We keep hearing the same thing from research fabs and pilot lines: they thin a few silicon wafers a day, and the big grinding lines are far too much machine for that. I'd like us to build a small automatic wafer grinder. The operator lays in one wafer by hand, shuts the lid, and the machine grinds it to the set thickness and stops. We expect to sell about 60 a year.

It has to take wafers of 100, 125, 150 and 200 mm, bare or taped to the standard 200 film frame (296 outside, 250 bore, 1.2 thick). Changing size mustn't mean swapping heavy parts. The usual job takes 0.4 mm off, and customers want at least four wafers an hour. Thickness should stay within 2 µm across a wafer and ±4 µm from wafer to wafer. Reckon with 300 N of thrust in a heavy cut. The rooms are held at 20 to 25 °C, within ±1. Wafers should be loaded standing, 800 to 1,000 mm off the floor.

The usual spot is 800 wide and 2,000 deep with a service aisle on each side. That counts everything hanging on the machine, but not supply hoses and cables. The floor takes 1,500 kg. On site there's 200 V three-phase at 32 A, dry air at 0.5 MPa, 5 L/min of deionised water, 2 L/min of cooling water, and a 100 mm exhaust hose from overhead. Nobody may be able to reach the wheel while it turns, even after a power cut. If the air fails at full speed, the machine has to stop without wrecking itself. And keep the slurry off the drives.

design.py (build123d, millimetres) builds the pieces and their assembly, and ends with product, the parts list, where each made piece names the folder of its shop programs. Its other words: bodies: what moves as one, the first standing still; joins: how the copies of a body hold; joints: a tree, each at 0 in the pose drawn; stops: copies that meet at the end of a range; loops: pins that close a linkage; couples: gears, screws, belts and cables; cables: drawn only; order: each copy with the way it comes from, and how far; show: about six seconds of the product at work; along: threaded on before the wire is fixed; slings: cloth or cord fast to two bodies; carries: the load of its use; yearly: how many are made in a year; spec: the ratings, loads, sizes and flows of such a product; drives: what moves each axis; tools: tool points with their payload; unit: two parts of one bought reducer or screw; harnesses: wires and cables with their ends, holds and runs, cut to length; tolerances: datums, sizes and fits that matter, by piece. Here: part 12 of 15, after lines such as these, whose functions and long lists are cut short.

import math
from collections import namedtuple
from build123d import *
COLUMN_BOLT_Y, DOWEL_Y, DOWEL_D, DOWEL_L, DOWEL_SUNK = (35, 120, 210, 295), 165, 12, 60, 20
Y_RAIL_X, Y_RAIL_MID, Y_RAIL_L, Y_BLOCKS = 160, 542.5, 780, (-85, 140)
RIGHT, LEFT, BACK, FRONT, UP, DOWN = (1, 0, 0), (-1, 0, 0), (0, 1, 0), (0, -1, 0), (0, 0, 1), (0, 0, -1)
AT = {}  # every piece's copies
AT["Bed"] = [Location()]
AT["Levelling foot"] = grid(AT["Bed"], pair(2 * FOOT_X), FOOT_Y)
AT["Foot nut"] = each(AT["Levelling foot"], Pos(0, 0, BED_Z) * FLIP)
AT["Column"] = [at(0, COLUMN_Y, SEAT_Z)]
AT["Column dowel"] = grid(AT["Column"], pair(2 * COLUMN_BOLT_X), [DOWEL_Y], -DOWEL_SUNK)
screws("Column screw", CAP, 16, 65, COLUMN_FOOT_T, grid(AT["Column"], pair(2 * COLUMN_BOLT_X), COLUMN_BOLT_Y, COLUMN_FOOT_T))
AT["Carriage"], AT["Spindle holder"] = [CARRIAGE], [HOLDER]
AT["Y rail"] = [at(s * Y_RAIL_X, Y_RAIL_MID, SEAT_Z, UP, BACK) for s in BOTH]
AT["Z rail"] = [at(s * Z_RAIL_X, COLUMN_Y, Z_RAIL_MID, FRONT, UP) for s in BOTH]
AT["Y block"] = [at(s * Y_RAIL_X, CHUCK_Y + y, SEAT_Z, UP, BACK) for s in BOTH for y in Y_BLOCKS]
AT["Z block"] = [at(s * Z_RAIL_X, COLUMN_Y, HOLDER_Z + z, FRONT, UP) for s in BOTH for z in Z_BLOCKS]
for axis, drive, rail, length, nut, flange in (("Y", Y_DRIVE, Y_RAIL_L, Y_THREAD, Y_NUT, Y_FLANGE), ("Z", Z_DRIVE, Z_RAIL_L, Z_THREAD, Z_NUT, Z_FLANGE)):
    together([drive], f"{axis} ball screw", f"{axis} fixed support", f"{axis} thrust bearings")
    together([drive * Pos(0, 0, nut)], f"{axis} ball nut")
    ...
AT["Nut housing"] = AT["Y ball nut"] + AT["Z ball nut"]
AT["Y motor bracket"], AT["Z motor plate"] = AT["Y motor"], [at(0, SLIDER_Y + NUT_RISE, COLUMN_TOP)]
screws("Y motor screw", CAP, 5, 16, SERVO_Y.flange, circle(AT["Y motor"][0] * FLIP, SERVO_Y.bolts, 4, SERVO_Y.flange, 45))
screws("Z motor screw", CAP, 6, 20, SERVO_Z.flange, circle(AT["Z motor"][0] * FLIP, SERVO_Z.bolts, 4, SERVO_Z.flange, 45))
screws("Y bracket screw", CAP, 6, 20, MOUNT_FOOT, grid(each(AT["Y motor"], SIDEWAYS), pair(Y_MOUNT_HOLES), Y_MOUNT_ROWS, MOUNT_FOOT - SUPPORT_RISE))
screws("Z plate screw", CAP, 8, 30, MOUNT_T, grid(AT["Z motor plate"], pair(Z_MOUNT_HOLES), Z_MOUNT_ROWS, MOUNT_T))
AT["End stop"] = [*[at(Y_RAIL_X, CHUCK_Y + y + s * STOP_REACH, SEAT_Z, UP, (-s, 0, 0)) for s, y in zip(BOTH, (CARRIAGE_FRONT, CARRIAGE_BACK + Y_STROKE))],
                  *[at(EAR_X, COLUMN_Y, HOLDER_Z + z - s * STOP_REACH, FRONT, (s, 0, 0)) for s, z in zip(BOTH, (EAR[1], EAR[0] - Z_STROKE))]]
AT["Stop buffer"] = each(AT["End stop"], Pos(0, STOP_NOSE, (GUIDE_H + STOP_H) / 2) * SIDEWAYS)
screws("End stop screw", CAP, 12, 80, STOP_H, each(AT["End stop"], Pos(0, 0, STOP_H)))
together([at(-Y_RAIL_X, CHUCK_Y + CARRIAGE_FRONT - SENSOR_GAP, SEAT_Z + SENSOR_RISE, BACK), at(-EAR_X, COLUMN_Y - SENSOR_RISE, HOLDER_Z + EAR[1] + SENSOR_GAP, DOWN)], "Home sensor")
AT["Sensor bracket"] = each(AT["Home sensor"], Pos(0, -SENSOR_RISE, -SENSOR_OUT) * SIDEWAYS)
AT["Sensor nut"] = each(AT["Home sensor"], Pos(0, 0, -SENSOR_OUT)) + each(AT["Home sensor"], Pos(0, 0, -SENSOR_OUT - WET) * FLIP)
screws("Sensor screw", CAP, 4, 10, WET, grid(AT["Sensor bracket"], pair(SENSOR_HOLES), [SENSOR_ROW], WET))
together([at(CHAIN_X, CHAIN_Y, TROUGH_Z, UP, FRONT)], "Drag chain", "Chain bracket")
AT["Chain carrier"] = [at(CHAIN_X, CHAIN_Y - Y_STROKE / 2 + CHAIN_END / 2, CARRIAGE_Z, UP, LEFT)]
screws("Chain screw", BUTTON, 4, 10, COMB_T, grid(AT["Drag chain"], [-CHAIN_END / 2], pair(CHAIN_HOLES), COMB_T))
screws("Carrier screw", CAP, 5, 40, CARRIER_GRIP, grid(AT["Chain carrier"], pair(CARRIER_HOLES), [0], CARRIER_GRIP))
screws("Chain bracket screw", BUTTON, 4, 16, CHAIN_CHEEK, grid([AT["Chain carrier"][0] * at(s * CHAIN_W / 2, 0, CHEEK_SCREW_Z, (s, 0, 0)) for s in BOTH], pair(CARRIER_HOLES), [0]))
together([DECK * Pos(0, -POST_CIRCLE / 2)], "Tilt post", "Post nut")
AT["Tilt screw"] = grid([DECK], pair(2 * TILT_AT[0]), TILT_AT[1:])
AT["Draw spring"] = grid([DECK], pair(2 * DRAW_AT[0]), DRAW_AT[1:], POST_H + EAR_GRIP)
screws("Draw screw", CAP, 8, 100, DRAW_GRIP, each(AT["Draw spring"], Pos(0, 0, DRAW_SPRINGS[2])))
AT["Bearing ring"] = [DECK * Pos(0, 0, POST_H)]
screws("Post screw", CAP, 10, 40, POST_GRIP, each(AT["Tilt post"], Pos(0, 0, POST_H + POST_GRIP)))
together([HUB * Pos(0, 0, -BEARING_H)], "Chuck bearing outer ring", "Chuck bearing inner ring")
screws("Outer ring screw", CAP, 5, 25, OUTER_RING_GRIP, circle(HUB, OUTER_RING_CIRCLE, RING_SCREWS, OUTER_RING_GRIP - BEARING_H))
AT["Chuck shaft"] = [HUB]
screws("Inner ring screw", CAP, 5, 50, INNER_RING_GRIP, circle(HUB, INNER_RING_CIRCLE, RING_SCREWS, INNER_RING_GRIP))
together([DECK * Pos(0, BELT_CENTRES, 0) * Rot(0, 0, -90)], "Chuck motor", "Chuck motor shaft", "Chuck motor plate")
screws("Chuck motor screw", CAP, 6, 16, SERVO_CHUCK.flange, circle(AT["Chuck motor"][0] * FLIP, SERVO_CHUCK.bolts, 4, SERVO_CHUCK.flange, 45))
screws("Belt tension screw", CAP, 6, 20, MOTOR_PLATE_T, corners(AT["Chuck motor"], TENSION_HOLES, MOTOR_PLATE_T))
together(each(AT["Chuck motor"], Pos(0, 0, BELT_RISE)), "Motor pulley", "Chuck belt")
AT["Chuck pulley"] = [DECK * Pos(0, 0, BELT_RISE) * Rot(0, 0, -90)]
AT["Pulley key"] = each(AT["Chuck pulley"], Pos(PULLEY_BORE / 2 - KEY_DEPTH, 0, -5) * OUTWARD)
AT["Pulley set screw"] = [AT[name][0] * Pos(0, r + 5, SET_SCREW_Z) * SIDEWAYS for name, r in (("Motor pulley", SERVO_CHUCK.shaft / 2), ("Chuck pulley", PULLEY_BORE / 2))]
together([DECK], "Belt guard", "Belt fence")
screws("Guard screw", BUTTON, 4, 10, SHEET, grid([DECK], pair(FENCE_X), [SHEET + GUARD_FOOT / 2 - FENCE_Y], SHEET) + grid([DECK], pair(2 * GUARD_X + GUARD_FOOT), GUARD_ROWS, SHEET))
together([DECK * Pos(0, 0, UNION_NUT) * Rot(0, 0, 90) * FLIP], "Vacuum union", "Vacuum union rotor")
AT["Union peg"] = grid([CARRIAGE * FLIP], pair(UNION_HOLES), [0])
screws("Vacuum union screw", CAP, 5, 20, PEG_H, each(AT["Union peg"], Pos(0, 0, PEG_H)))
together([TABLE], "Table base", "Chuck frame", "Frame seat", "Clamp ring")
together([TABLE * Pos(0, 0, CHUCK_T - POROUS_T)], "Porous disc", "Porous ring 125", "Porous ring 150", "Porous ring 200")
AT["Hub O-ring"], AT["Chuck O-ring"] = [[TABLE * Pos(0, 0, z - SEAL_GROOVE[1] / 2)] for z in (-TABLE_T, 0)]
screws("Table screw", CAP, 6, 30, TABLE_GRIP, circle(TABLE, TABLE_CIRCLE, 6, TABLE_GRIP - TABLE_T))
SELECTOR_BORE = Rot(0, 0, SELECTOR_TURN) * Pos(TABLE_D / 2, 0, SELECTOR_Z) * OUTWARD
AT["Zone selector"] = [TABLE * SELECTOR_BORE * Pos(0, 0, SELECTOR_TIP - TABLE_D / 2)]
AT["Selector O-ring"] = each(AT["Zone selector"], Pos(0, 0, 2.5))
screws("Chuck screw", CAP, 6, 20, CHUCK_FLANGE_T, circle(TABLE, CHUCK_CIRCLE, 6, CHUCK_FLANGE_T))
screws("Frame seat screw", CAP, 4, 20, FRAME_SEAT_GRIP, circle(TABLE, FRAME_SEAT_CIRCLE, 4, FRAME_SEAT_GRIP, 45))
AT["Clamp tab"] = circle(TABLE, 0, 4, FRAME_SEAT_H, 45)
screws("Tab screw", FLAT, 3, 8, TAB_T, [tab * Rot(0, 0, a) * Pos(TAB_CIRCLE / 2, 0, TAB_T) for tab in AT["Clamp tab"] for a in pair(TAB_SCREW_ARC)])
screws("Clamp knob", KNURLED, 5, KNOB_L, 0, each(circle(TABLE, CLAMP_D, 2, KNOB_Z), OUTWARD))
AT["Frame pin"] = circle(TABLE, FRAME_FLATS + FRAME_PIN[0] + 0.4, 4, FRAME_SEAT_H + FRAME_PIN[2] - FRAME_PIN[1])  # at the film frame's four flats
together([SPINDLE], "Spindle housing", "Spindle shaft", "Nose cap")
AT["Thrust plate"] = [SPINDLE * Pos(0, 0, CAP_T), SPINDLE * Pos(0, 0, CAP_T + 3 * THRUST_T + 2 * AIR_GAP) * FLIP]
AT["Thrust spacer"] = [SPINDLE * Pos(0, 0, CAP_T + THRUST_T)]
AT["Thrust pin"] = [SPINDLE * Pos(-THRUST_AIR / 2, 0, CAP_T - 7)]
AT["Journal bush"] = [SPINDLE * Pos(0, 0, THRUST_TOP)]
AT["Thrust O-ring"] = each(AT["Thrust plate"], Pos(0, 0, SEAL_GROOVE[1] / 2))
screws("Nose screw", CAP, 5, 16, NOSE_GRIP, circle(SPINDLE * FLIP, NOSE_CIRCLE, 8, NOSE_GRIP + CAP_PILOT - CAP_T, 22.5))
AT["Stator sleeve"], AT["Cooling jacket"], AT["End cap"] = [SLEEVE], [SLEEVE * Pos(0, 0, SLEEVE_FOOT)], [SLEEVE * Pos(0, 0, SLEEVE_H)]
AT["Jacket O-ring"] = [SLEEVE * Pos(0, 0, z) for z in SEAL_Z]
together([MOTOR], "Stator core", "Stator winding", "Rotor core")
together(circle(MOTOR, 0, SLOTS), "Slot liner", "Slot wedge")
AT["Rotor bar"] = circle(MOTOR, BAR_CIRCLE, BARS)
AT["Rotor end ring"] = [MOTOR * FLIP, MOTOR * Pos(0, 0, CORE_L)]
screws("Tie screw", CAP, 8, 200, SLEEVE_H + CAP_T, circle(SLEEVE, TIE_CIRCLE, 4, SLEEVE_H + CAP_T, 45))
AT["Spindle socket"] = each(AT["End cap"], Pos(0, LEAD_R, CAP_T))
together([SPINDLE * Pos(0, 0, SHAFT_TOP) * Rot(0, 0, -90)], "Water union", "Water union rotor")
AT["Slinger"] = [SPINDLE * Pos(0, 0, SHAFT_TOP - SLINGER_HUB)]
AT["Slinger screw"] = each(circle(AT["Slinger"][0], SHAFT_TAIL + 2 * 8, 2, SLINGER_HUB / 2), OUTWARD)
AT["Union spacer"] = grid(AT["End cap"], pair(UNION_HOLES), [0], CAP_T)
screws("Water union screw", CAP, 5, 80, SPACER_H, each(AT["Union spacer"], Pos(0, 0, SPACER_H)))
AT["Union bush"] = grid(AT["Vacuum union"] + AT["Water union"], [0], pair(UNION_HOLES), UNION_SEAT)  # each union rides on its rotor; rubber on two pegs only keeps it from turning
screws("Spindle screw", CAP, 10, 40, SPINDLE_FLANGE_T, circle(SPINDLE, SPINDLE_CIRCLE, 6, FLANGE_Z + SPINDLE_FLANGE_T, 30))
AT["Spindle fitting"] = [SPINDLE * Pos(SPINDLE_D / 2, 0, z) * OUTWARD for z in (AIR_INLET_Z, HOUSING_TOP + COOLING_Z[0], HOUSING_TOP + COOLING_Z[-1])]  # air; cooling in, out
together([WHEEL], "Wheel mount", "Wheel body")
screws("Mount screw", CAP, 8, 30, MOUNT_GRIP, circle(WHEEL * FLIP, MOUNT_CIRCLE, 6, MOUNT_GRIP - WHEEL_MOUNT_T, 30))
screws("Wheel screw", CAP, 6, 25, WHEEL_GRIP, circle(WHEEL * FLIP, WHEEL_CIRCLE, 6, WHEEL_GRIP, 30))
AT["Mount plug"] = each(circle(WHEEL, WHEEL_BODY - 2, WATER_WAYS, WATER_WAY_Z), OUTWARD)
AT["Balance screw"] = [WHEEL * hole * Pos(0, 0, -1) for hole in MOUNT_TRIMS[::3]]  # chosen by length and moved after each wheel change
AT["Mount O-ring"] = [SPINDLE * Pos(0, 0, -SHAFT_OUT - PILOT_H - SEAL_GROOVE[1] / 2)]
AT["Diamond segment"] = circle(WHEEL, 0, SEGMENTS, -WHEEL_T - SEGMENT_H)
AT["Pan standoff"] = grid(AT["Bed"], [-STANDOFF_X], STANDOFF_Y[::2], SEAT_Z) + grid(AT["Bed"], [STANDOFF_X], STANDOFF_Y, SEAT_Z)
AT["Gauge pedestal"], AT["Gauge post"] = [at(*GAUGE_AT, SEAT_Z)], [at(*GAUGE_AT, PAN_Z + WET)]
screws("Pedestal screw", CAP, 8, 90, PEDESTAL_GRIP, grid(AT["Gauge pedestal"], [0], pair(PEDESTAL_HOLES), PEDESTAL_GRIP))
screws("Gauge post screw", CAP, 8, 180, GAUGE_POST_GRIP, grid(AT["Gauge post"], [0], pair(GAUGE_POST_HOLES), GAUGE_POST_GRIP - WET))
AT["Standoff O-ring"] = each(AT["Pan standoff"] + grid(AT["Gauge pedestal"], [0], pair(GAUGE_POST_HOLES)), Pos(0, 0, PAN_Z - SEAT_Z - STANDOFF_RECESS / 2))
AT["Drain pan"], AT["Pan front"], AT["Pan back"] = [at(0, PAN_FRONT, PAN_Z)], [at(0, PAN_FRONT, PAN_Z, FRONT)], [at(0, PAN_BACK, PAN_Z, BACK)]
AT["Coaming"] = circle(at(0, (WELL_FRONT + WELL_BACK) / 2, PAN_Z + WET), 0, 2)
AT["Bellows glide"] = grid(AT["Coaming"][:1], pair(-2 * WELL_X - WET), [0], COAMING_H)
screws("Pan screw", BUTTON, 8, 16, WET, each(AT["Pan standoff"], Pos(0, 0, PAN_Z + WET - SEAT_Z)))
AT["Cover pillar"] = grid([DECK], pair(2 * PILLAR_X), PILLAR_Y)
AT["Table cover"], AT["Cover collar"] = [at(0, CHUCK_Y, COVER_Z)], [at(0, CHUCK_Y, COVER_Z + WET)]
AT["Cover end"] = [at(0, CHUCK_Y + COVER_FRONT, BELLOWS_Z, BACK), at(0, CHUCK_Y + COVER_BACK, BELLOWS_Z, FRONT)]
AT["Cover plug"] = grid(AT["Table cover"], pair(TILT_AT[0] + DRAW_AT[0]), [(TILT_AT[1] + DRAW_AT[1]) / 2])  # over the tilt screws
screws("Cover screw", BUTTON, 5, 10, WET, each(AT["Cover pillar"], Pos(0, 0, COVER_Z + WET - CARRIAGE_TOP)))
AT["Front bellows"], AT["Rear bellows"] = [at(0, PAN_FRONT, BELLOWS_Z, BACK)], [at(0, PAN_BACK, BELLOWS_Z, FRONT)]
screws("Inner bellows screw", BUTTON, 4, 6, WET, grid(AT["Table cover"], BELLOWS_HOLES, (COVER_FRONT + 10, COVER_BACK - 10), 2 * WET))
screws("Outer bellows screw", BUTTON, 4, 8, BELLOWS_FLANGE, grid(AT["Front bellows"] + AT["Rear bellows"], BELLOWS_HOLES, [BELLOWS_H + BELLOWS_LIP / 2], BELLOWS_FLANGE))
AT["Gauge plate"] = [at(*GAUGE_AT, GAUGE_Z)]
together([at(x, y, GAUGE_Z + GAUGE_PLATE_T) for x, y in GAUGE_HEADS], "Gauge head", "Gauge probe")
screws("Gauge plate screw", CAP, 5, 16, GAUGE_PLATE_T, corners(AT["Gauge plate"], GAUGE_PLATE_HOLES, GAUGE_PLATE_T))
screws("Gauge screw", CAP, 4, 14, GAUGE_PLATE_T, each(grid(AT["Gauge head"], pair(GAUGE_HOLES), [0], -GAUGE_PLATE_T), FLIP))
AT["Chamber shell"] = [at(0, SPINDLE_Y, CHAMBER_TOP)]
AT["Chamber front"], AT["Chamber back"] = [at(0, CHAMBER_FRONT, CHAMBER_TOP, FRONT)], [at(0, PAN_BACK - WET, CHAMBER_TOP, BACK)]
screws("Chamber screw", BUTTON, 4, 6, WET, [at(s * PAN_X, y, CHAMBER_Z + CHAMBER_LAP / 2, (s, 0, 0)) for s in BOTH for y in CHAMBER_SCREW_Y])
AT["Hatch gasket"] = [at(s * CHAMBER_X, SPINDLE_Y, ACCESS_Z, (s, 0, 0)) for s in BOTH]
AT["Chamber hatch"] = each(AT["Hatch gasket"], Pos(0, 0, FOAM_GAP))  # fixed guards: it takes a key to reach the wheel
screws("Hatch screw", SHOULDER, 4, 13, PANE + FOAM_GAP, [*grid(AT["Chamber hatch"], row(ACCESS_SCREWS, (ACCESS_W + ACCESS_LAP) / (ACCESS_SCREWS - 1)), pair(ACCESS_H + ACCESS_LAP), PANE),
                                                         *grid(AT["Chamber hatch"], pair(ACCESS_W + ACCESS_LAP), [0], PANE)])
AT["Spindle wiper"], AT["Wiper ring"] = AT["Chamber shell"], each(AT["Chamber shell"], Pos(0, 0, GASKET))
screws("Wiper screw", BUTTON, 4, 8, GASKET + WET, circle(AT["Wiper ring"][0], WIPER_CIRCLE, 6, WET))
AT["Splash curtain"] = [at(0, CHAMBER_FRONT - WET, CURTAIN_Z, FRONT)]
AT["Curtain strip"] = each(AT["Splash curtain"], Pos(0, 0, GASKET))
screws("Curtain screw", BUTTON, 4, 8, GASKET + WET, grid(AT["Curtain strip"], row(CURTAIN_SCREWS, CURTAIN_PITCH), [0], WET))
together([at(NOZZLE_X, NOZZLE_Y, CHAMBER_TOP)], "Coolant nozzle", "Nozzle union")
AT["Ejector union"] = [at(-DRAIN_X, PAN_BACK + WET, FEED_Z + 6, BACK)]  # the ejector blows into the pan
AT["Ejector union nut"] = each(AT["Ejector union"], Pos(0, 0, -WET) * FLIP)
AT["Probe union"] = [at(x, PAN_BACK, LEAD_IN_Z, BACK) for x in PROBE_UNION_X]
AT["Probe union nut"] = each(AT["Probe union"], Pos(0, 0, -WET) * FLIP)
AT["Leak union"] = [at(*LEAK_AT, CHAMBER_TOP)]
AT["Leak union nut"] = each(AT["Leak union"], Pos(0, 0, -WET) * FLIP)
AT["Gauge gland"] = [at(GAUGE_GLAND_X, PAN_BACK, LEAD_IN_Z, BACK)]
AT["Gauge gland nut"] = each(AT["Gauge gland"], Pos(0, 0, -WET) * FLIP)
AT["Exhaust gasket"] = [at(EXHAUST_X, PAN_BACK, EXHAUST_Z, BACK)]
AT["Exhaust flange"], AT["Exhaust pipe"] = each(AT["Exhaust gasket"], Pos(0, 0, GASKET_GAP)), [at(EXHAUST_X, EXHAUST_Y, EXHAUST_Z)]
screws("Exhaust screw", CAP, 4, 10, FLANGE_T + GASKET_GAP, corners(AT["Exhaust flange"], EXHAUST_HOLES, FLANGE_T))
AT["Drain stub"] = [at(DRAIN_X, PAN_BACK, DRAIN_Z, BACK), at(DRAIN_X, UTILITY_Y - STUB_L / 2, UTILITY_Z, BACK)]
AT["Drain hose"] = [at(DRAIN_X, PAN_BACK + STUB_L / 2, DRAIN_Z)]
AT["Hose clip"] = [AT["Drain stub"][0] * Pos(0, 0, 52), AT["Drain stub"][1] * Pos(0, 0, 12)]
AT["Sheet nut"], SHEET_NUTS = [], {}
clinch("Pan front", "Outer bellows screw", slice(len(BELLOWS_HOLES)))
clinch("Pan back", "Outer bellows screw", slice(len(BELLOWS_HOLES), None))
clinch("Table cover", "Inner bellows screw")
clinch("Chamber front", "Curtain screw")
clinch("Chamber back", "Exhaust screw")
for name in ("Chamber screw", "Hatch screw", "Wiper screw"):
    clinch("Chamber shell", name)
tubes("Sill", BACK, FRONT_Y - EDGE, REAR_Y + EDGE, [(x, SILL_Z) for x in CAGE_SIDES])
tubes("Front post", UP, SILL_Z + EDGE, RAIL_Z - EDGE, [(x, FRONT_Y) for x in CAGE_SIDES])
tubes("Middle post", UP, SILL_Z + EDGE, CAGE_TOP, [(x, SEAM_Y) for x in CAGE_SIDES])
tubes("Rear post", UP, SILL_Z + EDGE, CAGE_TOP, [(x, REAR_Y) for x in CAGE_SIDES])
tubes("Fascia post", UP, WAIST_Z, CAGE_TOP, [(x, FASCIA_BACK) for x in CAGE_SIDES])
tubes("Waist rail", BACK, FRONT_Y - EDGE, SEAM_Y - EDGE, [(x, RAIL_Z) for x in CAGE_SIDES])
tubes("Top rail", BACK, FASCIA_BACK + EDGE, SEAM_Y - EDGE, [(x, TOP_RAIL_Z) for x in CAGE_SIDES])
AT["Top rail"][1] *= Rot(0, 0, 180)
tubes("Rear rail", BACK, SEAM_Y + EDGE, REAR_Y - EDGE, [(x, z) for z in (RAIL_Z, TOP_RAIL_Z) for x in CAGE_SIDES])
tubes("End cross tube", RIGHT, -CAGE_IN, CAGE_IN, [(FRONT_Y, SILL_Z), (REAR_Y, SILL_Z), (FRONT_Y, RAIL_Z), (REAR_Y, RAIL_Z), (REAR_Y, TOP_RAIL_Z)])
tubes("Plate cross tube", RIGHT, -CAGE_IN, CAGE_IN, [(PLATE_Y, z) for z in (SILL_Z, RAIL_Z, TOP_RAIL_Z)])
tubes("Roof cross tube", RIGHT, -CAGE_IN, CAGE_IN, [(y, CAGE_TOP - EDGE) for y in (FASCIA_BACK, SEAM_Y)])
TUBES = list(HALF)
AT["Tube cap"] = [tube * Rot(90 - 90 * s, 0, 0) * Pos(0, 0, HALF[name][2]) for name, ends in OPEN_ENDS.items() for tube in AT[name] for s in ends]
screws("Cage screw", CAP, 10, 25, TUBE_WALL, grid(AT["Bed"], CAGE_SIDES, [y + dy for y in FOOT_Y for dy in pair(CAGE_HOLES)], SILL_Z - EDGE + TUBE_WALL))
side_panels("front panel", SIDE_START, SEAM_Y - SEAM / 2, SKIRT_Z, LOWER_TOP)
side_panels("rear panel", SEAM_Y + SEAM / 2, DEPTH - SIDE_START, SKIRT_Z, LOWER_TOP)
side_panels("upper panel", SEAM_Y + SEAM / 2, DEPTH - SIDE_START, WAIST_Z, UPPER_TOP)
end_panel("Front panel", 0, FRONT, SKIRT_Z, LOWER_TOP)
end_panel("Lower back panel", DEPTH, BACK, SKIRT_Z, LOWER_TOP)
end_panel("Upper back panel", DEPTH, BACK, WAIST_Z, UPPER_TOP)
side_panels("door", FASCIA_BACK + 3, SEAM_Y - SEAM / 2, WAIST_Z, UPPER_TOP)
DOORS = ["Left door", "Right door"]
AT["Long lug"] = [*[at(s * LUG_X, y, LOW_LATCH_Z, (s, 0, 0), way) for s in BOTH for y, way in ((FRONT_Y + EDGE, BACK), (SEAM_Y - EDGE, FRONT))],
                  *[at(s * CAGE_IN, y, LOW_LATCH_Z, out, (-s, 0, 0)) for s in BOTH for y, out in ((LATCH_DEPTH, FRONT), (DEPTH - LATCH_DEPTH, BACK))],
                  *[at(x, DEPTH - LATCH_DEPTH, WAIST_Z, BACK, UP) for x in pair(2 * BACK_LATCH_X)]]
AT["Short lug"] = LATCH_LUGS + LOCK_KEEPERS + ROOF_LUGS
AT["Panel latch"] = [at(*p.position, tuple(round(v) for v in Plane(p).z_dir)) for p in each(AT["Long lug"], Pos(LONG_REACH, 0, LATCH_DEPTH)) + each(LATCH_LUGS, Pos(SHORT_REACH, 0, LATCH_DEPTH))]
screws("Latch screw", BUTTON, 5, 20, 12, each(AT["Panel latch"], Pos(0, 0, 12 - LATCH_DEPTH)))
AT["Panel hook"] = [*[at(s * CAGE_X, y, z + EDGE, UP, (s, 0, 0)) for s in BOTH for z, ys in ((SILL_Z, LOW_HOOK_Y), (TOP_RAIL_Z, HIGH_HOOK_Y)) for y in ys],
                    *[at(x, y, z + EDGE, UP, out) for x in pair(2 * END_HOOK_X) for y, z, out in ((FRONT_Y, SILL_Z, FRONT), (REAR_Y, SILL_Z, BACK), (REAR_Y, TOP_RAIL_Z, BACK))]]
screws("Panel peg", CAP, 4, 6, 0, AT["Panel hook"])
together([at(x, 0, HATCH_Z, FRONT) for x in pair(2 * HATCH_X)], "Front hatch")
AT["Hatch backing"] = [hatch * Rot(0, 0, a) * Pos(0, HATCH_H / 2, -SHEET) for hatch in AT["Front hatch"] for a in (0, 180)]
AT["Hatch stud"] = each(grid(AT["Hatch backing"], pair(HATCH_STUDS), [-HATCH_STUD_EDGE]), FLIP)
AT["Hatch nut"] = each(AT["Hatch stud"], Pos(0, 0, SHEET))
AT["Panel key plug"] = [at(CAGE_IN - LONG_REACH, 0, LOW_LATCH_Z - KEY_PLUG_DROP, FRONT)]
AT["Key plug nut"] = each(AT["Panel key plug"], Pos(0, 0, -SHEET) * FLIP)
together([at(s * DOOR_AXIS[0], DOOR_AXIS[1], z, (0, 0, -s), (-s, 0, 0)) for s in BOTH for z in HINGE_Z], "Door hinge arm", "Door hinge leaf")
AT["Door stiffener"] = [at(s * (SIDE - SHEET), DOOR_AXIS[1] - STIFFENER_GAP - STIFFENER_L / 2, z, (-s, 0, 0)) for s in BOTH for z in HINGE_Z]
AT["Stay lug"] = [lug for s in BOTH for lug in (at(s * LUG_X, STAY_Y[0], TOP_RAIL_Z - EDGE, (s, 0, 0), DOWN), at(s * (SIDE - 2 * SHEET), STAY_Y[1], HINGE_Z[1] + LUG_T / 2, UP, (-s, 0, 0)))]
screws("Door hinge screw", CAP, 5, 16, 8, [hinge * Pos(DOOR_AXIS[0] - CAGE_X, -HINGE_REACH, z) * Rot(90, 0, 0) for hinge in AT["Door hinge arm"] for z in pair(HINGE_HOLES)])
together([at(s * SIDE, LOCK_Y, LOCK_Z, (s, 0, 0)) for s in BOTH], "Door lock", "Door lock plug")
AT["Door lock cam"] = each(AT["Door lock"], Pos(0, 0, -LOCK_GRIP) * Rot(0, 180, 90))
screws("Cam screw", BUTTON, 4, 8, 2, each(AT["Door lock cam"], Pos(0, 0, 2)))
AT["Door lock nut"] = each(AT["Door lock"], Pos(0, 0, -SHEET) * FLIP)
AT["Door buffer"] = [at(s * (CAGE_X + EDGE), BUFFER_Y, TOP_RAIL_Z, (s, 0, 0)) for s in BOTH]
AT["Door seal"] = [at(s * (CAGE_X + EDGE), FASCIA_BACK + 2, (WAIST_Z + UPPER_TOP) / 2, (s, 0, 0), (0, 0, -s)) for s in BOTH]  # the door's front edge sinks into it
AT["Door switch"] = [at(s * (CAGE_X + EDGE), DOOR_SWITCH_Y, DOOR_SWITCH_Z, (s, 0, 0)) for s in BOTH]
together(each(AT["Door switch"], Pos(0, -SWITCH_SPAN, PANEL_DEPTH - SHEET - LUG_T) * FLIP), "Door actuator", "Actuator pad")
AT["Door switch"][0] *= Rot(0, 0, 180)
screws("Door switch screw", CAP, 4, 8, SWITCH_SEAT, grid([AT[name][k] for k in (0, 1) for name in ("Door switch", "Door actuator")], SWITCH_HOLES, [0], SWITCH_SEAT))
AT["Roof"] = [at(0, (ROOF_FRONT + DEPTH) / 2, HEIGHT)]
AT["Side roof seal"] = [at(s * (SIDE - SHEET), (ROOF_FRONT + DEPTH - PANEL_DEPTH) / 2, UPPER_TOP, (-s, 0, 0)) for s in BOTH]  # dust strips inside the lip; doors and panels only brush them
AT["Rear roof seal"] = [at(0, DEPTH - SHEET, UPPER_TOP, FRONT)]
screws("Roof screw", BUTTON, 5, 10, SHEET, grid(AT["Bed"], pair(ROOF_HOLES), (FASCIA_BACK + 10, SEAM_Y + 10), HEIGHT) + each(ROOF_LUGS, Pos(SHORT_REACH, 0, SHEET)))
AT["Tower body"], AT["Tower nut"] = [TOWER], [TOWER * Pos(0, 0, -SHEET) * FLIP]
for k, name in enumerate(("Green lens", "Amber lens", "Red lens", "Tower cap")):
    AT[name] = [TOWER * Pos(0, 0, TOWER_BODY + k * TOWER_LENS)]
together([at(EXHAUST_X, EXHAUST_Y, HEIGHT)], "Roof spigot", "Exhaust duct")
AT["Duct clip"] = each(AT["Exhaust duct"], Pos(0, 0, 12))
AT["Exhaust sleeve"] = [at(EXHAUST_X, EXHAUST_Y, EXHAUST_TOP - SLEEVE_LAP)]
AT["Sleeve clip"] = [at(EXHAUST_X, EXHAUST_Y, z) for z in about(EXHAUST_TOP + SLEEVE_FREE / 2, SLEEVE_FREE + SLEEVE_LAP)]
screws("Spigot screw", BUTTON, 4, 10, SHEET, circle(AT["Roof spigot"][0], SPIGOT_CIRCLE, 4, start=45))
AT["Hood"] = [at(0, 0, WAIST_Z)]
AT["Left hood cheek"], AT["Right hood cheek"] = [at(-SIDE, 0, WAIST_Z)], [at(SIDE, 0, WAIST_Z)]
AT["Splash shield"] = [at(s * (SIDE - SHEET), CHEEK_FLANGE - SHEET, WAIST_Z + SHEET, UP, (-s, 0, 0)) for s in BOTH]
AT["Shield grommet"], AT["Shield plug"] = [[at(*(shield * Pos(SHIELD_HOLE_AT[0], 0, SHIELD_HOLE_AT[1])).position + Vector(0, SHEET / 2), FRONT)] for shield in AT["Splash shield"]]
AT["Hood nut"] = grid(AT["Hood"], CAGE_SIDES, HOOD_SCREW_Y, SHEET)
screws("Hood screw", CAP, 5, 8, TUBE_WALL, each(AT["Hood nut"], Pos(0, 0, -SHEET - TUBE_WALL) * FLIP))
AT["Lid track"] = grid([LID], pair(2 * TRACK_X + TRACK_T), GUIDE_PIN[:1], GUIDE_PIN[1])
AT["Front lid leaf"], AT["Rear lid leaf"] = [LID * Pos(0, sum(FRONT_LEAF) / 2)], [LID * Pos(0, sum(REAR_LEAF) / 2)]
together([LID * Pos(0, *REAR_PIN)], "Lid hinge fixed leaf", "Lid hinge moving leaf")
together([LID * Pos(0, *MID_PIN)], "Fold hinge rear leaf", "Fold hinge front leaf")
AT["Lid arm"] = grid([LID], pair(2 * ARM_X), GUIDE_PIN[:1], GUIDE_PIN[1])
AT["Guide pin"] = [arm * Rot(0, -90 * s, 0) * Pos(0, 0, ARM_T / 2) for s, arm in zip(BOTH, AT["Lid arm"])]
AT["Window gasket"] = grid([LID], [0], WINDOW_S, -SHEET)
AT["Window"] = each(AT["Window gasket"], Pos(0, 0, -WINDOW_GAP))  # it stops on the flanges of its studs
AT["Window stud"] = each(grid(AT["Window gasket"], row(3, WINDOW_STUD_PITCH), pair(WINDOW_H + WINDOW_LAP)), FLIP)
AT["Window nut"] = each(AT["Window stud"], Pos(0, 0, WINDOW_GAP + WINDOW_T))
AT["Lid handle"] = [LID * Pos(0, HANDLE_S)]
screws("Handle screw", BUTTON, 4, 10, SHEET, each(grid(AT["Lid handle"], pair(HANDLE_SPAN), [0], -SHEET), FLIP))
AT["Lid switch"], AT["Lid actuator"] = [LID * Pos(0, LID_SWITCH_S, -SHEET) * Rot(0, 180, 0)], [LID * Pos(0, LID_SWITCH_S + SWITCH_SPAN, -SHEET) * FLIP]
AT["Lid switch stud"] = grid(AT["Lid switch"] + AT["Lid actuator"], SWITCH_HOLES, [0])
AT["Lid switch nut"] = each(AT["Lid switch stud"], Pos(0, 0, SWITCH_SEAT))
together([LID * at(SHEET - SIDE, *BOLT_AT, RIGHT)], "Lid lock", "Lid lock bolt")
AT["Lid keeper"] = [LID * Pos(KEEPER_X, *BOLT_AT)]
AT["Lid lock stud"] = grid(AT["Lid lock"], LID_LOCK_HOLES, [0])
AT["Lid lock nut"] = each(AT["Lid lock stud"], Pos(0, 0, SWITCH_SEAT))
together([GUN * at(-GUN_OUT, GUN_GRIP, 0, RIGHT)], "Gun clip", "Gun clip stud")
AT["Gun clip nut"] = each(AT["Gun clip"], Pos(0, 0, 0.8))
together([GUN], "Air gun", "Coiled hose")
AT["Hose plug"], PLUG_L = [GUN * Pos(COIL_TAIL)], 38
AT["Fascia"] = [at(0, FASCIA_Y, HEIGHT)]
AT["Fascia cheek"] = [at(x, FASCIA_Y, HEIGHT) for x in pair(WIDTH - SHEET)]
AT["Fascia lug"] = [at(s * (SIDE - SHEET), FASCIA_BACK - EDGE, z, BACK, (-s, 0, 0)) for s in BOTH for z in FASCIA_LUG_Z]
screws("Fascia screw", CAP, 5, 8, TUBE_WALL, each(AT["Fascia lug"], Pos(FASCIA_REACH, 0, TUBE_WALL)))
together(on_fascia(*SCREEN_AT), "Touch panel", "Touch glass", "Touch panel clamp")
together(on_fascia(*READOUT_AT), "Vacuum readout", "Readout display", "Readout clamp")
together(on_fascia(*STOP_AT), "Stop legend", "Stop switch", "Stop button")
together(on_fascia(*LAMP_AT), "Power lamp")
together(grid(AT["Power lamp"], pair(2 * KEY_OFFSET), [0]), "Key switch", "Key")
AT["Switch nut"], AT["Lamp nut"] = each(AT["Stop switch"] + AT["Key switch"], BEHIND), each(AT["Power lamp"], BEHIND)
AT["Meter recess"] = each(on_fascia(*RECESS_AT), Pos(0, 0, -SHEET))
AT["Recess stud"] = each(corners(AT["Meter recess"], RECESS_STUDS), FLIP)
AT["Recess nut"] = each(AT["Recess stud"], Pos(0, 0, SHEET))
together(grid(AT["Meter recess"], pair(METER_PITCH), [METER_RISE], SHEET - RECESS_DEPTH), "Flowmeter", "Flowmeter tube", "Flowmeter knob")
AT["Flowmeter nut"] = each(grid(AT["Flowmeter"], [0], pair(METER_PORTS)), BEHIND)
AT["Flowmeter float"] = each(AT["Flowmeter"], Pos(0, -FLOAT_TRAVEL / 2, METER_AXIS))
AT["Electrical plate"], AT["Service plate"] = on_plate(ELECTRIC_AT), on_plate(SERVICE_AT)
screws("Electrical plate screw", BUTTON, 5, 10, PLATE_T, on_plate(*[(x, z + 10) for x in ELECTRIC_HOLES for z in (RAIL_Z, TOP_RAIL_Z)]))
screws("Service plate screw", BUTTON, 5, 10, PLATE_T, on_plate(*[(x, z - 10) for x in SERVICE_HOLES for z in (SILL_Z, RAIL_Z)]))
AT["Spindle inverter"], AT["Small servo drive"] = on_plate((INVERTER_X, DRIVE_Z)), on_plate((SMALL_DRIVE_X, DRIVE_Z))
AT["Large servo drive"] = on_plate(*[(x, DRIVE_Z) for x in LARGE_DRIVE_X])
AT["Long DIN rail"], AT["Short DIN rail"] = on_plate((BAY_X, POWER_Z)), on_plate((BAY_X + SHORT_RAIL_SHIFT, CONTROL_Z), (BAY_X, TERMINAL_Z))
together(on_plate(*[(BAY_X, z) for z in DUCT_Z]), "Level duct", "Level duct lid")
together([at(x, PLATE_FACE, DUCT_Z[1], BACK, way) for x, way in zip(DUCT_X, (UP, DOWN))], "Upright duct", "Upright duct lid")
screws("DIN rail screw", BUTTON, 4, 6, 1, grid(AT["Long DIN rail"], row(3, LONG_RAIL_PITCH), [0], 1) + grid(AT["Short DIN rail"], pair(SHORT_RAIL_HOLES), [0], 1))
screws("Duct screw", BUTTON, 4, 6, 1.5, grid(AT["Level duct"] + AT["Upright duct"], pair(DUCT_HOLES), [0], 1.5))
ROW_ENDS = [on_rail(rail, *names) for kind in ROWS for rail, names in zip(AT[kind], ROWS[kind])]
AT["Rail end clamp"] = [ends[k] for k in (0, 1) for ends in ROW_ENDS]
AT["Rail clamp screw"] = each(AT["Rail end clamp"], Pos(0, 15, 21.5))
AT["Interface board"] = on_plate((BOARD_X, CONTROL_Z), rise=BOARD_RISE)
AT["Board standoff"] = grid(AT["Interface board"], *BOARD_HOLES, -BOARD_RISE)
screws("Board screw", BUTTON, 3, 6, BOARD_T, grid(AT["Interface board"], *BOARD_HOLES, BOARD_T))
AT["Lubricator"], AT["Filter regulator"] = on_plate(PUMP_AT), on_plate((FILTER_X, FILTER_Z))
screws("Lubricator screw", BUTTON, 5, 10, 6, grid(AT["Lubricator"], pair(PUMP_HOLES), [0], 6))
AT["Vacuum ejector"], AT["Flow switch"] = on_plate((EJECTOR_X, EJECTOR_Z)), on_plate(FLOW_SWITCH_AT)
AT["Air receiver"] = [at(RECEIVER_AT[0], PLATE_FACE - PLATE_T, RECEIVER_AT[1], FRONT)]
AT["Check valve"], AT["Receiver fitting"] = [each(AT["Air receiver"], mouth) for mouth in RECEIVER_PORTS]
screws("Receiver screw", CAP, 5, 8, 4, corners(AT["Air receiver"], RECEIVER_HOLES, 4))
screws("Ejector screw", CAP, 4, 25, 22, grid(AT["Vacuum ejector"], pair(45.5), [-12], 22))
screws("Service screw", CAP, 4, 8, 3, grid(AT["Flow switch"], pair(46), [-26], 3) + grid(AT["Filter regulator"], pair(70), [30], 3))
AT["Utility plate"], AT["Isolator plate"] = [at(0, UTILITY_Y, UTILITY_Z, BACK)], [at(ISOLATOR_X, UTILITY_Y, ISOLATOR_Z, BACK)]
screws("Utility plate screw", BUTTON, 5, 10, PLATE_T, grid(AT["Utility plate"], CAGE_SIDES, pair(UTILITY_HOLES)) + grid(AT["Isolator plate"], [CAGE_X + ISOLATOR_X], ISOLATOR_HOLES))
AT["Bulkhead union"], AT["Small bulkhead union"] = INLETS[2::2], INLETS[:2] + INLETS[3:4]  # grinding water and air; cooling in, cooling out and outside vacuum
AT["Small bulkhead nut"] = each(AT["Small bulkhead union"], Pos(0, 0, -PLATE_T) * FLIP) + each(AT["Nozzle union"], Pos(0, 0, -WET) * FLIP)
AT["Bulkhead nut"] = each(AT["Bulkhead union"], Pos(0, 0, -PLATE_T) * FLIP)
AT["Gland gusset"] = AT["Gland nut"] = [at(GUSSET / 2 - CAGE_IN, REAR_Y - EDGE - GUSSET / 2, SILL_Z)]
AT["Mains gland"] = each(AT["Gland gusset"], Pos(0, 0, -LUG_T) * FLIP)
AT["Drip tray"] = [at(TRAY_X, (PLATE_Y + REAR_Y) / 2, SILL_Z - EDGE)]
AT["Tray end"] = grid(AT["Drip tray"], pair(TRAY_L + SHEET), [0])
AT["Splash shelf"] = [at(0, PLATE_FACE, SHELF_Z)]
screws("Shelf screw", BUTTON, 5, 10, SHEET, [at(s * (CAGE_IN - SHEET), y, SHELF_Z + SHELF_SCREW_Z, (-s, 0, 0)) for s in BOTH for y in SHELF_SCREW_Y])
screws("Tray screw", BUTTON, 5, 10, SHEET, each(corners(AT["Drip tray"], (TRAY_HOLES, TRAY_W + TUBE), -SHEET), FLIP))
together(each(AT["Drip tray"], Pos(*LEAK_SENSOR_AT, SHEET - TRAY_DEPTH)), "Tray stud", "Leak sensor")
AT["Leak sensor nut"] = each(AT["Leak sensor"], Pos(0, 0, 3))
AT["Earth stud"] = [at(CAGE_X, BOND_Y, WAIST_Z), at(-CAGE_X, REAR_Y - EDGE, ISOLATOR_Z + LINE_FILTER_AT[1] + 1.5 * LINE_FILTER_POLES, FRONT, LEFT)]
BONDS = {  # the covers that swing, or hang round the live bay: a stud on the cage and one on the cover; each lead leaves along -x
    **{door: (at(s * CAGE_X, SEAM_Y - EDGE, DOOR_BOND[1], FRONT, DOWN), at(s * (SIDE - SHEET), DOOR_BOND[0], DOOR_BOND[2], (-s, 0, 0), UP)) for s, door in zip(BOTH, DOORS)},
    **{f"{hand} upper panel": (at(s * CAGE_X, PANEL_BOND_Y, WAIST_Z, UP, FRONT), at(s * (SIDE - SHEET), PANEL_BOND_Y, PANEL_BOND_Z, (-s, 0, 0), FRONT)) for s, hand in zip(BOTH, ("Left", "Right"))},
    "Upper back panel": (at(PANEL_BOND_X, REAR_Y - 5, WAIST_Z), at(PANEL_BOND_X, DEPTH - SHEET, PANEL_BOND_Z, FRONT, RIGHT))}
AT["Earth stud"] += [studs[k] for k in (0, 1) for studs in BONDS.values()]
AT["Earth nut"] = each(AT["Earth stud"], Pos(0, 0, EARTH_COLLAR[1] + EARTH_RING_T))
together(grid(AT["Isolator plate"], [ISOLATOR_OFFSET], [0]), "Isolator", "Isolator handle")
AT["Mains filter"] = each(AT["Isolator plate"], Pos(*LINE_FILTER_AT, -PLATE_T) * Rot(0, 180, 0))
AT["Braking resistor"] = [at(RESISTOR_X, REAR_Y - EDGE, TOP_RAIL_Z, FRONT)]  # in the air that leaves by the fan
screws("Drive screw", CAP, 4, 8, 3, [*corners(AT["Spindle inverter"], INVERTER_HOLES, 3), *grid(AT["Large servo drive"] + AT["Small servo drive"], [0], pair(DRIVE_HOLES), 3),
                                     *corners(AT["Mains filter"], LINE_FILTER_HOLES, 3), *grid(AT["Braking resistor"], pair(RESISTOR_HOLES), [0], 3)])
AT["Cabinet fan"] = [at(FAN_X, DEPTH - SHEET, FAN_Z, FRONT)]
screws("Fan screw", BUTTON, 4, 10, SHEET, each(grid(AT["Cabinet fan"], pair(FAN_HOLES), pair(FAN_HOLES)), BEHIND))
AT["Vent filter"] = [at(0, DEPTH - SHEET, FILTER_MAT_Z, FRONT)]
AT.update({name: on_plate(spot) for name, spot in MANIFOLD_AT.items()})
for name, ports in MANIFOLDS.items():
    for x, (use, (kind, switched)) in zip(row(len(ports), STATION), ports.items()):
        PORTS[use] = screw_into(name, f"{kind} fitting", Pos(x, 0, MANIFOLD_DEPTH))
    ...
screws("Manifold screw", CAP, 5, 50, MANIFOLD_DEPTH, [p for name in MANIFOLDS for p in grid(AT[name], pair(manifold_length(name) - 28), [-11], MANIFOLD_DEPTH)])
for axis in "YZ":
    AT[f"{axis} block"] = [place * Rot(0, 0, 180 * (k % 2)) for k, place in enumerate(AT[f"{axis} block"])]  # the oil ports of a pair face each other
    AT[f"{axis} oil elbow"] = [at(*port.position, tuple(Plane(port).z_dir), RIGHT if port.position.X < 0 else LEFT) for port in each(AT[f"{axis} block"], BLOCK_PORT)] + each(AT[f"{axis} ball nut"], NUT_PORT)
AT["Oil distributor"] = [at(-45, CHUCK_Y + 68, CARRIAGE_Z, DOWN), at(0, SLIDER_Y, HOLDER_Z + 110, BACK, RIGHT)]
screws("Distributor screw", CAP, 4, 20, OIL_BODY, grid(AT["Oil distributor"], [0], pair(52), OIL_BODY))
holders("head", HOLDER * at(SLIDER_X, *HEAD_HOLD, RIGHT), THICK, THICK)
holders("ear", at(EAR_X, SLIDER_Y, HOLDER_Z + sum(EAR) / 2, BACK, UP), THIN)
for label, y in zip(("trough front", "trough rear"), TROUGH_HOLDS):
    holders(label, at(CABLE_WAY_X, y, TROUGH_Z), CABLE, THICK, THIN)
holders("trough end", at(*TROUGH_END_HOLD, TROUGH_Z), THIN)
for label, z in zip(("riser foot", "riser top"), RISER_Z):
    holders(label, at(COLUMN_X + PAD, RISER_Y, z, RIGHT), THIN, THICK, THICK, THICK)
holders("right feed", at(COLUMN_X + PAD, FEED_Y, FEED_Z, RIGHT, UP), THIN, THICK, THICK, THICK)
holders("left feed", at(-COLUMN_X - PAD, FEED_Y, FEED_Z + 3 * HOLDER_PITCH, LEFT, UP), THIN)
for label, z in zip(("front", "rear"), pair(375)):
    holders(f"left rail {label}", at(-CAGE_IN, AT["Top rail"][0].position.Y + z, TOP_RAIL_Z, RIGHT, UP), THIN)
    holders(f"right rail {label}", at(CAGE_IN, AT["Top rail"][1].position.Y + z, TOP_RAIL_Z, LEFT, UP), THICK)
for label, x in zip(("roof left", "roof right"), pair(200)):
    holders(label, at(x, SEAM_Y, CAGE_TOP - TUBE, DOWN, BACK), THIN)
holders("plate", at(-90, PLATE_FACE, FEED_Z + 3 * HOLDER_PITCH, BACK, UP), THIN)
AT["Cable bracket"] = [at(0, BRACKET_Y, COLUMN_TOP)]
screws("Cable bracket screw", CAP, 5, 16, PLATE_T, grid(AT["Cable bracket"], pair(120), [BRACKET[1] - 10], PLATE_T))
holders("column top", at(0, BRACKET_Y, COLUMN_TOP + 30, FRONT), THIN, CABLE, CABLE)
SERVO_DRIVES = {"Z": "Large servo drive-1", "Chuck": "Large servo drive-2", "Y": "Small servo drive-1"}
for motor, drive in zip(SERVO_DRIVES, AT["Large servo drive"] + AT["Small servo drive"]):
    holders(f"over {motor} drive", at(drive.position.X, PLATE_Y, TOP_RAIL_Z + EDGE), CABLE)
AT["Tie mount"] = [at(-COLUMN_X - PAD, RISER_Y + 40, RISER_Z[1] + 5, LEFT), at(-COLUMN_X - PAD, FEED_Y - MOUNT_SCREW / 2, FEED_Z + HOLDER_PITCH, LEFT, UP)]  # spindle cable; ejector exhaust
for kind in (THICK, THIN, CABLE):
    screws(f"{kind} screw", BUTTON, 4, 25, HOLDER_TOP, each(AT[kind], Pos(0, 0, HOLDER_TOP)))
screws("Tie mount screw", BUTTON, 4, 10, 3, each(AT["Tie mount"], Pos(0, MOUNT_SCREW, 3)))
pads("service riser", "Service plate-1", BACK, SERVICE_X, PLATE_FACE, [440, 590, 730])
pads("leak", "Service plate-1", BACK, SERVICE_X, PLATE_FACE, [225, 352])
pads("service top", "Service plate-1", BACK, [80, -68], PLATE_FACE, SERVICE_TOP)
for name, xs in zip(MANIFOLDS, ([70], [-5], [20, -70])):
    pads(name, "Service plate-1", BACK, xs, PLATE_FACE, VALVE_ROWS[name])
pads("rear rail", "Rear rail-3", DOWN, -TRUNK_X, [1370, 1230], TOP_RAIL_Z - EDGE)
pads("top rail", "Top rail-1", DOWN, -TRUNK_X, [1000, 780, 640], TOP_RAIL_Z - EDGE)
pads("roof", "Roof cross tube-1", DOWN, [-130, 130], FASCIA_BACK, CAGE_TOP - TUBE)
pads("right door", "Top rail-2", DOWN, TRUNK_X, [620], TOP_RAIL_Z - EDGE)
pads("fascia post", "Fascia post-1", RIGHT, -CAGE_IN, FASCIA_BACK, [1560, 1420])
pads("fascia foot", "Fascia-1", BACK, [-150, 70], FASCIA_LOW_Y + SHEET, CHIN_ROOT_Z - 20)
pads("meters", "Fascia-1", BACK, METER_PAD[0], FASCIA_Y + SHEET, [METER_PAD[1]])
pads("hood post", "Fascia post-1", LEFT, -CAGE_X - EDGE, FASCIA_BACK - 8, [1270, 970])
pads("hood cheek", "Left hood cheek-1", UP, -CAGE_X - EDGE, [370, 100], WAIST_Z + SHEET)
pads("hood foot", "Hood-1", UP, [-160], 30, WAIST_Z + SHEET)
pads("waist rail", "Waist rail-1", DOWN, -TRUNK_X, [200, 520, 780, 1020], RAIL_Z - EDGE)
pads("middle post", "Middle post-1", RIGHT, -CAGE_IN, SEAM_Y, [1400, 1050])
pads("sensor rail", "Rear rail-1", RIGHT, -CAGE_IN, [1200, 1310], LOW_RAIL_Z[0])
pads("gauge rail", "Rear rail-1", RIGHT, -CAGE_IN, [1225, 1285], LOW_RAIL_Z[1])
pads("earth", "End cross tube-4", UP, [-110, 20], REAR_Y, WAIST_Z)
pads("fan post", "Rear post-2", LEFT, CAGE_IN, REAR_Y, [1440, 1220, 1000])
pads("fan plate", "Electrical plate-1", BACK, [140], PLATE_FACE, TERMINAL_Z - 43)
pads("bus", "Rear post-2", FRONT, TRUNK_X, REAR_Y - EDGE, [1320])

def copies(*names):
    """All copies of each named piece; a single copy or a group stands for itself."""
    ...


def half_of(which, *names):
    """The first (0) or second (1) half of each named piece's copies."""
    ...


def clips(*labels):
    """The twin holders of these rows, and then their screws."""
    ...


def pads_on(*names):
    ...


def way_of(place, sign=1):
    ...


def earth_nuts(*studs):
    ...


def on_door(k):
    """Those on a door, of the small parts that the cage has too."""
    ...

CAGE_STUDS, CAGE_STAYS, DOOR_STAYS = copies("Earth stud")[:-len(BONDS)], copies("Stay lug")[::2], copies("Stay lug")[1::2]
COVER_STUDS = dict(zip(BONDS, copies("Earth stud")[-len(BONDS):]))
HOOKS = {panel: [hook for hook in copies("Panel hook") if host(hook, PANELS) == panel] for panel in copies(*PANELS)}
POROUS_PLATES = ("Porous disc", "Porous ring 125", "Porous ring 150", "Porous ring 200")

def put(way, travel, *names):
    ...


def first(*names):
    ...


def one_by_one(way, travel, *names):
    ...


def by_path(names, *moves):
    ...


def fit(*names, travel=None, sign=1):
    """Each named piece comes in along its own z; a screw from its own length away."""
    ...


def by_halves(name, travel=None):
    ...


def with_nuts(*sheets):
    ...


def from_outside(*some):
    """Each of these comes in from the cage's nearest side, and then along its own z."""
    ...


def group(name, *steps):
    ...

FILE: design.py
def slide_steps(a, housing, out, along):
    """Rails and ball screw of one axis; out points away from their seats, along from the motor to the tail."""
    back = [-v for v in along]
    return [*put(out, 80, f"{a} rail"), *fit(f"{a} rail screw"), *put(back, Y_RAIL_L, f"{a} block"),
            *group(f"{a} screw unit", first(f"{a} ball screw", f"{a} ball nut"), put(along, 300, housing), fit(f"{a} nut screw"), put(back, 90, f"{a} fixed support", f"{a} thrust bearings"),
                   put(back, 40, f"{a} lock nut"), put(back, 30, f"{a} coupling"), put(along, 30, f"{a} free support", f"{a} tail bearing")),
            *put(out, 150, f"@{a} screw unit"), *fit(f"{a} support screw"), *fit(f"{a} oil elbow", travel=8)]

def panel_steps(panel, *fittings):
    """A panel with its hooks is offered up and dropped onto its pegs."""
    studs = [COVER_STUDS[panel]] if panel in BONDS else []
    return [*group(panel.lower(), first(panel), put(way_of(AT[panel][0], -1), 30, *HOOKS[f"{panel}-1"]), fit(*studs, *earth_nuts(*studs)), *fittings), *by_path(f"@{panel.lower()}", (0, 0, 4.5), way_of(AT[panel][0], 100))]


def door_steps(k):
    out, inward = way_of(AT[DOORS[k]][0]), way_of(AT[DOORS[k]][0], -1)
    return [*group(DOORS[k].lower(), first(DOORS[k]), *[put(inward, 30, f"Door hinge arm-{n}", f"Door hinge leaf-{n}") for n in (2 * k + 1, 2 * k + 2)], fit(*half_of(k, "Door stiffener", "Actuator pad", "Door actuator"), *on_door(k)),
                   put(inward, 30, DOOR_STAYS[k]), put(out, 40, *half_of(k, "Door lock", "Door lock plug")), fit(*half_of(k, "Door lock nut"), travel=30)),
            *put(out, 100, f"@{DOORS[k].lower()}"),
            *[step for n, rise in ((0, 130), (2, -130)) for step in by_path(half_of(k, "Door hinge screw")[n:n + 2], (0, -17, 0), (0, 0, rise), [60 * v for v in inward], (0, 0, 800))],
            *fit(*half_of(k, "Door lock cam"), travel=50), *fit(*half_of(k, "Cam screw"), travel=50)]


ORDER = [
    # Bed and Y slide
    *first("Bed"), *[step for k in range(1, 5) for step in (*group(f"foot {k}", first(f"Levelling foot-{k}"), put(UP, 90, f"Foot nut-{k}")), *put(DOWN, 70, f"@foot {k}"))],
    *slide_steps("Y", "Nut housing-1", UP, FRONT),
    *by_path("Y motor bracket", (0, 45, 0), (0, 0, 100)), *fit("Y bracket screw"), *put(BACK, 32, "Y motor", "Y motor shaft"), *fit("Y motor screw", travel=115),
    *group("chain", first("Drag chain", "Chain bracket"), put(UP, 30, "Chain carrier"), fit("Chain bracket screw")),
    *put(UP, 150, "@chain"), *by_path("Chain screw", (0, 0, 35), (-70, 0, 0), (0, 0, 150)), *fit(*clips("trough end", "trough front", "trough rear")),
    # Carriage and chuck drive
    *group("chuck motor", first("Chuck motor plate"), put(DOWN, 50, "Chuck motor", "Chuck motor shaft"), fit("Chuck motor screw"), put(UP, 40, "Motor pulley"), fit("Pulley set screw-1")),
    *group("vacuum union", first("Vacuum union", "Vacuum union rotor"), fit(*half_of(0, "Union bush"))),
    *group("carriage", first("Carriage"), fit("Union peg", "Vacuum union screw"), put(DOWN, 70, "@vacuum union"),
           put(UP, 130, "@chuck motor"), fit("Belt tension screw", *half_of(0, "Oil distributor", "Distributor screw"))),
    *put(UP, 150, "@carriage"), *fit("Y block screw", "Y housing screw", "Carrier screw"),
    *group("post", first("Tilt post"), put(DOWN, 40, "Post nut")), *put(UP, 30, "@post"),
    *group("chuck bearing", first("Bearing ring"), put(UP, 30, "Chuck bearing outer ring", "Chuck bearing inner ring"), fit("Outer ring screw"), put(UP, 110, "Chuck shaft"), fit("Inner ring screw", "Pulley key"),
           put(DOWN, 50, "Chuck pulley"), fit("Pulley set screw-2"), put(DOWN, 50, "Tilt screw")),  # these are run in high, and then down into the carriage
    # the endless belt goes round the shaft's end before the union is screwed in, and is then slipped over the pulleys
    *fit("Belt fence", *copies("Guard screw")[:2], travel=60), *put(UP, 80, "@chuck bearing"), *fit("Post screw", "Draw spring", "Draw screw"), {"put": ["Chuck belt-1"], "in_place": "wound"},
    *put(BACK, 150, "Belt guard"), *fit(*copies("Guard screw")[2:], "Cover pillar"),
    # Column and Z slide
    *put(UP, 50, "Column"), *fit("Column screw"), *fit("Column dowel", travel=DOWEL_L + 5),  # squared to the Y rails and bolted; then reamed with the bed, and pinned
    *fit(*clips("riser foot", "riser top", "right feed", "left feed"), "Tie mount", "Tie mount screw"),
    *fit("Cable bracket", "Cable bracket screw", *clips("column top")),
    *slide_steps("Z", "Nut housing-2", FRONT, DOWN),
    *put(UP, 30, "Z motor plate"), *fit("Z plate screw"), *put(UP, 50, "Z motor", "Z motor shaft"), *fit("Z motor screw"),
    *group("holder", first("Spindle holder"), fit(*half_of(1, "Oil distributor", "Distributor screw"), *clips("head", "ear"))),
    *put(FRONT, 100, "@holder"), *by_halves("Z block screw", 45), *fit("Z housing screw", travel=100),
    *[step for k, stop in enumerate(AT["End stop"], 1) for step in (*group(f"stop {k}", first(f"End stop-{k}"), fit(f"Stop buffer-{k}")), *put(way_of(stop), 40, f"@stop {k}"))], *fit("End stop screw"),
    *[step for k, out in ((1, UP), (2, FRONT))
      for step in (*group(f"sensor {k}", first(f"Home sensor-{k}"), fit(f"Sensor nut-{k + 2}", sign=-1), put(way_of(AT["Home sensor"][k - 1]), 40, f"Sensor bracket-{k}"), fit(f"Sensor nut-{k}")), *put(out, 80, f"@sensor {k}"))],
    *fit("Sensor screw"),
    # Pan, chuck, gauges and chamber
    *fit("Pan standoff", "Gauge pedestal", "Pedestal screw", "Standoff O-ring"),
    *group("pan", first("Drain pan"), one_by_one(UP, 80, "Coaming"), fit("Bellows glide", *with_nuts("Pan front", "Pan back"), "Drain stub-1"), fit("Ejector union", "Ejector union nut", travel=30)), *put(UP, 160, "@pan"), *fit("Pan screw"),
    *group("table cover", first("Table cover"), fit(*SHEET_NUTS["Table cover"], "Cover collar"), fit("Cover end", sign=-1)), *put(UP, 170, "@table cover"), *fit("Cover screw", "Cover plug"),
    *put(UP, 170, "Front bellows", "Rear bellows"), *fit("Inner bellows screw"),
    *by_path(half_of(0, "Outer bellows screw"), (0, 9, 0), (0, 0, 80)), *by_path(half_of(1, "Outer bellows screw"), (0, -9, 0), (0, 0, 80)),
    *group("selector", first("Zone selector"), [{"put": copies("Selector O-ring"), "in_place": "opened"}]),
    *group("table", first("Table base"), put(way_of(SELECTOR_BORE), 60, "@selector")), *fit("Hub O-ring"), *put(UP, 20, "@table"), *fit("Table screw", "Chuck O-ring"),
    *group("chuck", first("Chuck frame"), fit(*POROUS_PLATES)), *put(UP, 30, "@chuck"), *fit("Chuck screw"), *put(UP, 30, "Frame seat"), *fit("Frame seat screw", "Frame pin"),
    *group("frame clamp", first("Clamp ring"), fit("Clamp tab", "Tab screw")), *put(UP, 30, "@frame clamp"), *fit("Clamp knob", "Gauge post", "Gauge post screw"),
    *group("gauges", first("Gauge plate"), *[put(UP, 30, *half_of(k, "Gauge head", "Gauge probe")) for k in (0, 1)], fit("Gauge screw")), *put(UP, 30, "@gauges"), *fit("Gauge plate screw"),
    *group("chamber", first("Chamber shell"), fit(*SHEET_NUTS["Chamber shell"]), fit(*with_nuts("Chamber front", "Chamber back")),
           fit("Nozzle union", "Small bulkhead nut-4", "Probe union", "Probe union nut", "Leak union", "Leak union nut", "Gauge gland", "Gauge gland nut", travel=30), put(DOWN, 20, "Coolant nozzle"),
           fit("Spindle wiper", "Wiper ring", "Wiper screw", "Splash curtain", "Curtain strip", "Curtain screw")),
    *by_path("@chamber", (0, -35, 0), (0, 0, 100), (0, -600, 0)),
    # Spindle and wheel
    *group("wound core", first("Stator core"), put(UP, 110, "Slot liner"), [{"put": copies("Stator winding"), "in_place": "wound"}], put(UP, 130, "Slot wedge")),
    *group("rotor", first("Rotor core"), put(UP, 120, "Rotor bar"), fit("Rotor end ring")),
    *group("stator", first("Stator sleeve"), put(UP, 170, "@wound core"), [{"put": copies("Jacket O-ring"), "in_place": "opened"}], put(UP, 170, "Cooling jacket")),
    *group("nose", first("Nose cap"), fit("Thrust pin")), *group("end cap", first("End cap"), fit("Spindle socket")),
    *[step for k in (1, 2) for step in group(f"thrust plate {k}", first(f"Thrust plate-{k}"), fit(f"Thrust O-ring-{k}", sign=-1))],
    *group("water union", first("Water union", "Water union rotor"), fit(*half_of(1, "Union bush"))),
    *group("spindle", first("Spindle housing"), put(DOWN, 250, "Journal bush"), one_by_one(DOWN, 80, "@thrust plate 2", "Thrust spacer"), put(DOWN, 450, "Spindle shaft"),
           one_by_one(DOWN, 90, "@thrust plate 1", "@nose"), fit("Nose screw"), put(UP, 190, "@rotor"), put(UP, 210, "@stator"), put(UP, 40, "@end cap"),
           fit("Tie screw", "Slinger", "Slinger screw", "Union spacer"), put(UP, 40, "@water union"), fit("Water union screw")),
    *put(UP, 480, "@spindle"), *fit("Spindle screw", "Spindle fitting"),
    *group("mount", first("Wheel mount"), fit("Mount plug", "Balance screw", "Mount O-ring")), *by_path("@mount", (0, 0, -15), (-400, 0, 0)), *by_path("Mount screw", (0, 0, -45), (-400, 0, 0)),
    *group("wheel", first("Wheel body"), put(DOWN, 10, "Diamond segment")), *by_path("@wheel", (0, 0, -15), (-400, 0, 0)), *by_path("Wheel screw", (0, 0, -40), (-400, 0, 0)),
    # Cage, ducts, services and electrics
    *group("tray", first("Drip tray"), put(UP, 40, "Tray end"), fit("Tray stud", "Leak sensor", "Leak sensor nut")),
    *group("cage", first("Sill-1"), put(RIGHT, 30, "End cross tube-1", "End cross tube-2", "Plate cross tube-1"), put(RIGHT, 30, "Sill-2"), put(UP, 30, "Front post", "Middle post", "Rear post"),
           put(UP, 30, "Waist rail", "Rear rail"), put(UP, 30, "Fascia post"), put(UP, 90, "Top rail"), put(UP, 90, *copies("End cross tube")[2:], *copies("Plate cross tube")[1:]),
           put(FRONT, 60, "Roof cross tube"), fit("Tube cap", "Short lug", "Long lug", "Gland gusset", *CAGE_STAYS), from_outside(*CAGE_STUDS)),
    *put(UP, 1700, "@cage"), *by_halves("Cage screw", 70), *by_path("@tray", (0, 0, -5), (0, 320, 0)), *fit("Tray screw"),
    *one_by_one(UP, 8, "Panel peg"), *fit("Chamber screw", "Hatch gasket", "Chamber hatch", "Hatch screw", "Door buffer", "Door seal", "Door switch", *[screw for k in (0, 1) for screw in half_of(k, "Door switch screw")[:2]]),
    *fit(*clips("left rail front", "left rail rear", "right rail front", "right rail rear", "roof left", "roof right", *[f"over {motor} drive" for motor in SERVO_DRIVES])),
    *[step for pad in pads_on(*TUBES) for step in fit(pad, travel=70 if pad in pads_on("Top rail") else 12)],
    *by_path("Service plate", (0, 5, 0), (0, 0, 1700)), *fit("Service plate screw"), *by_path("Electrical plate", (0, 5, 0), (0, 0, 950)), *fit("Electrical plate screw"),
    *group("receiver", first("Air receiver"), fit("Check valve", "Receiver fitting")), *put(RIGHT, 200, "@receiver"), *fit("Receiver screw"),
    *fit("Mains gland", "Gland nut", *pads_on("Service plate", "Electrical plate"), travel=12), *by_path("Splash shelf", (0, 7, 0), (0, 0, -45), (0, 300, 0)), *fit("Shelf screw"),
    *group("exhaust", first("Exhaust pipe"), put(FRONT, 20, "Exhaust flange")), *fit("Exhaust gasket", travel=5), *by_path("@exhaust", (0, 10, 0), (-4, 0, 0), (0, 700, 0)), *fit("Exhaust screw"),
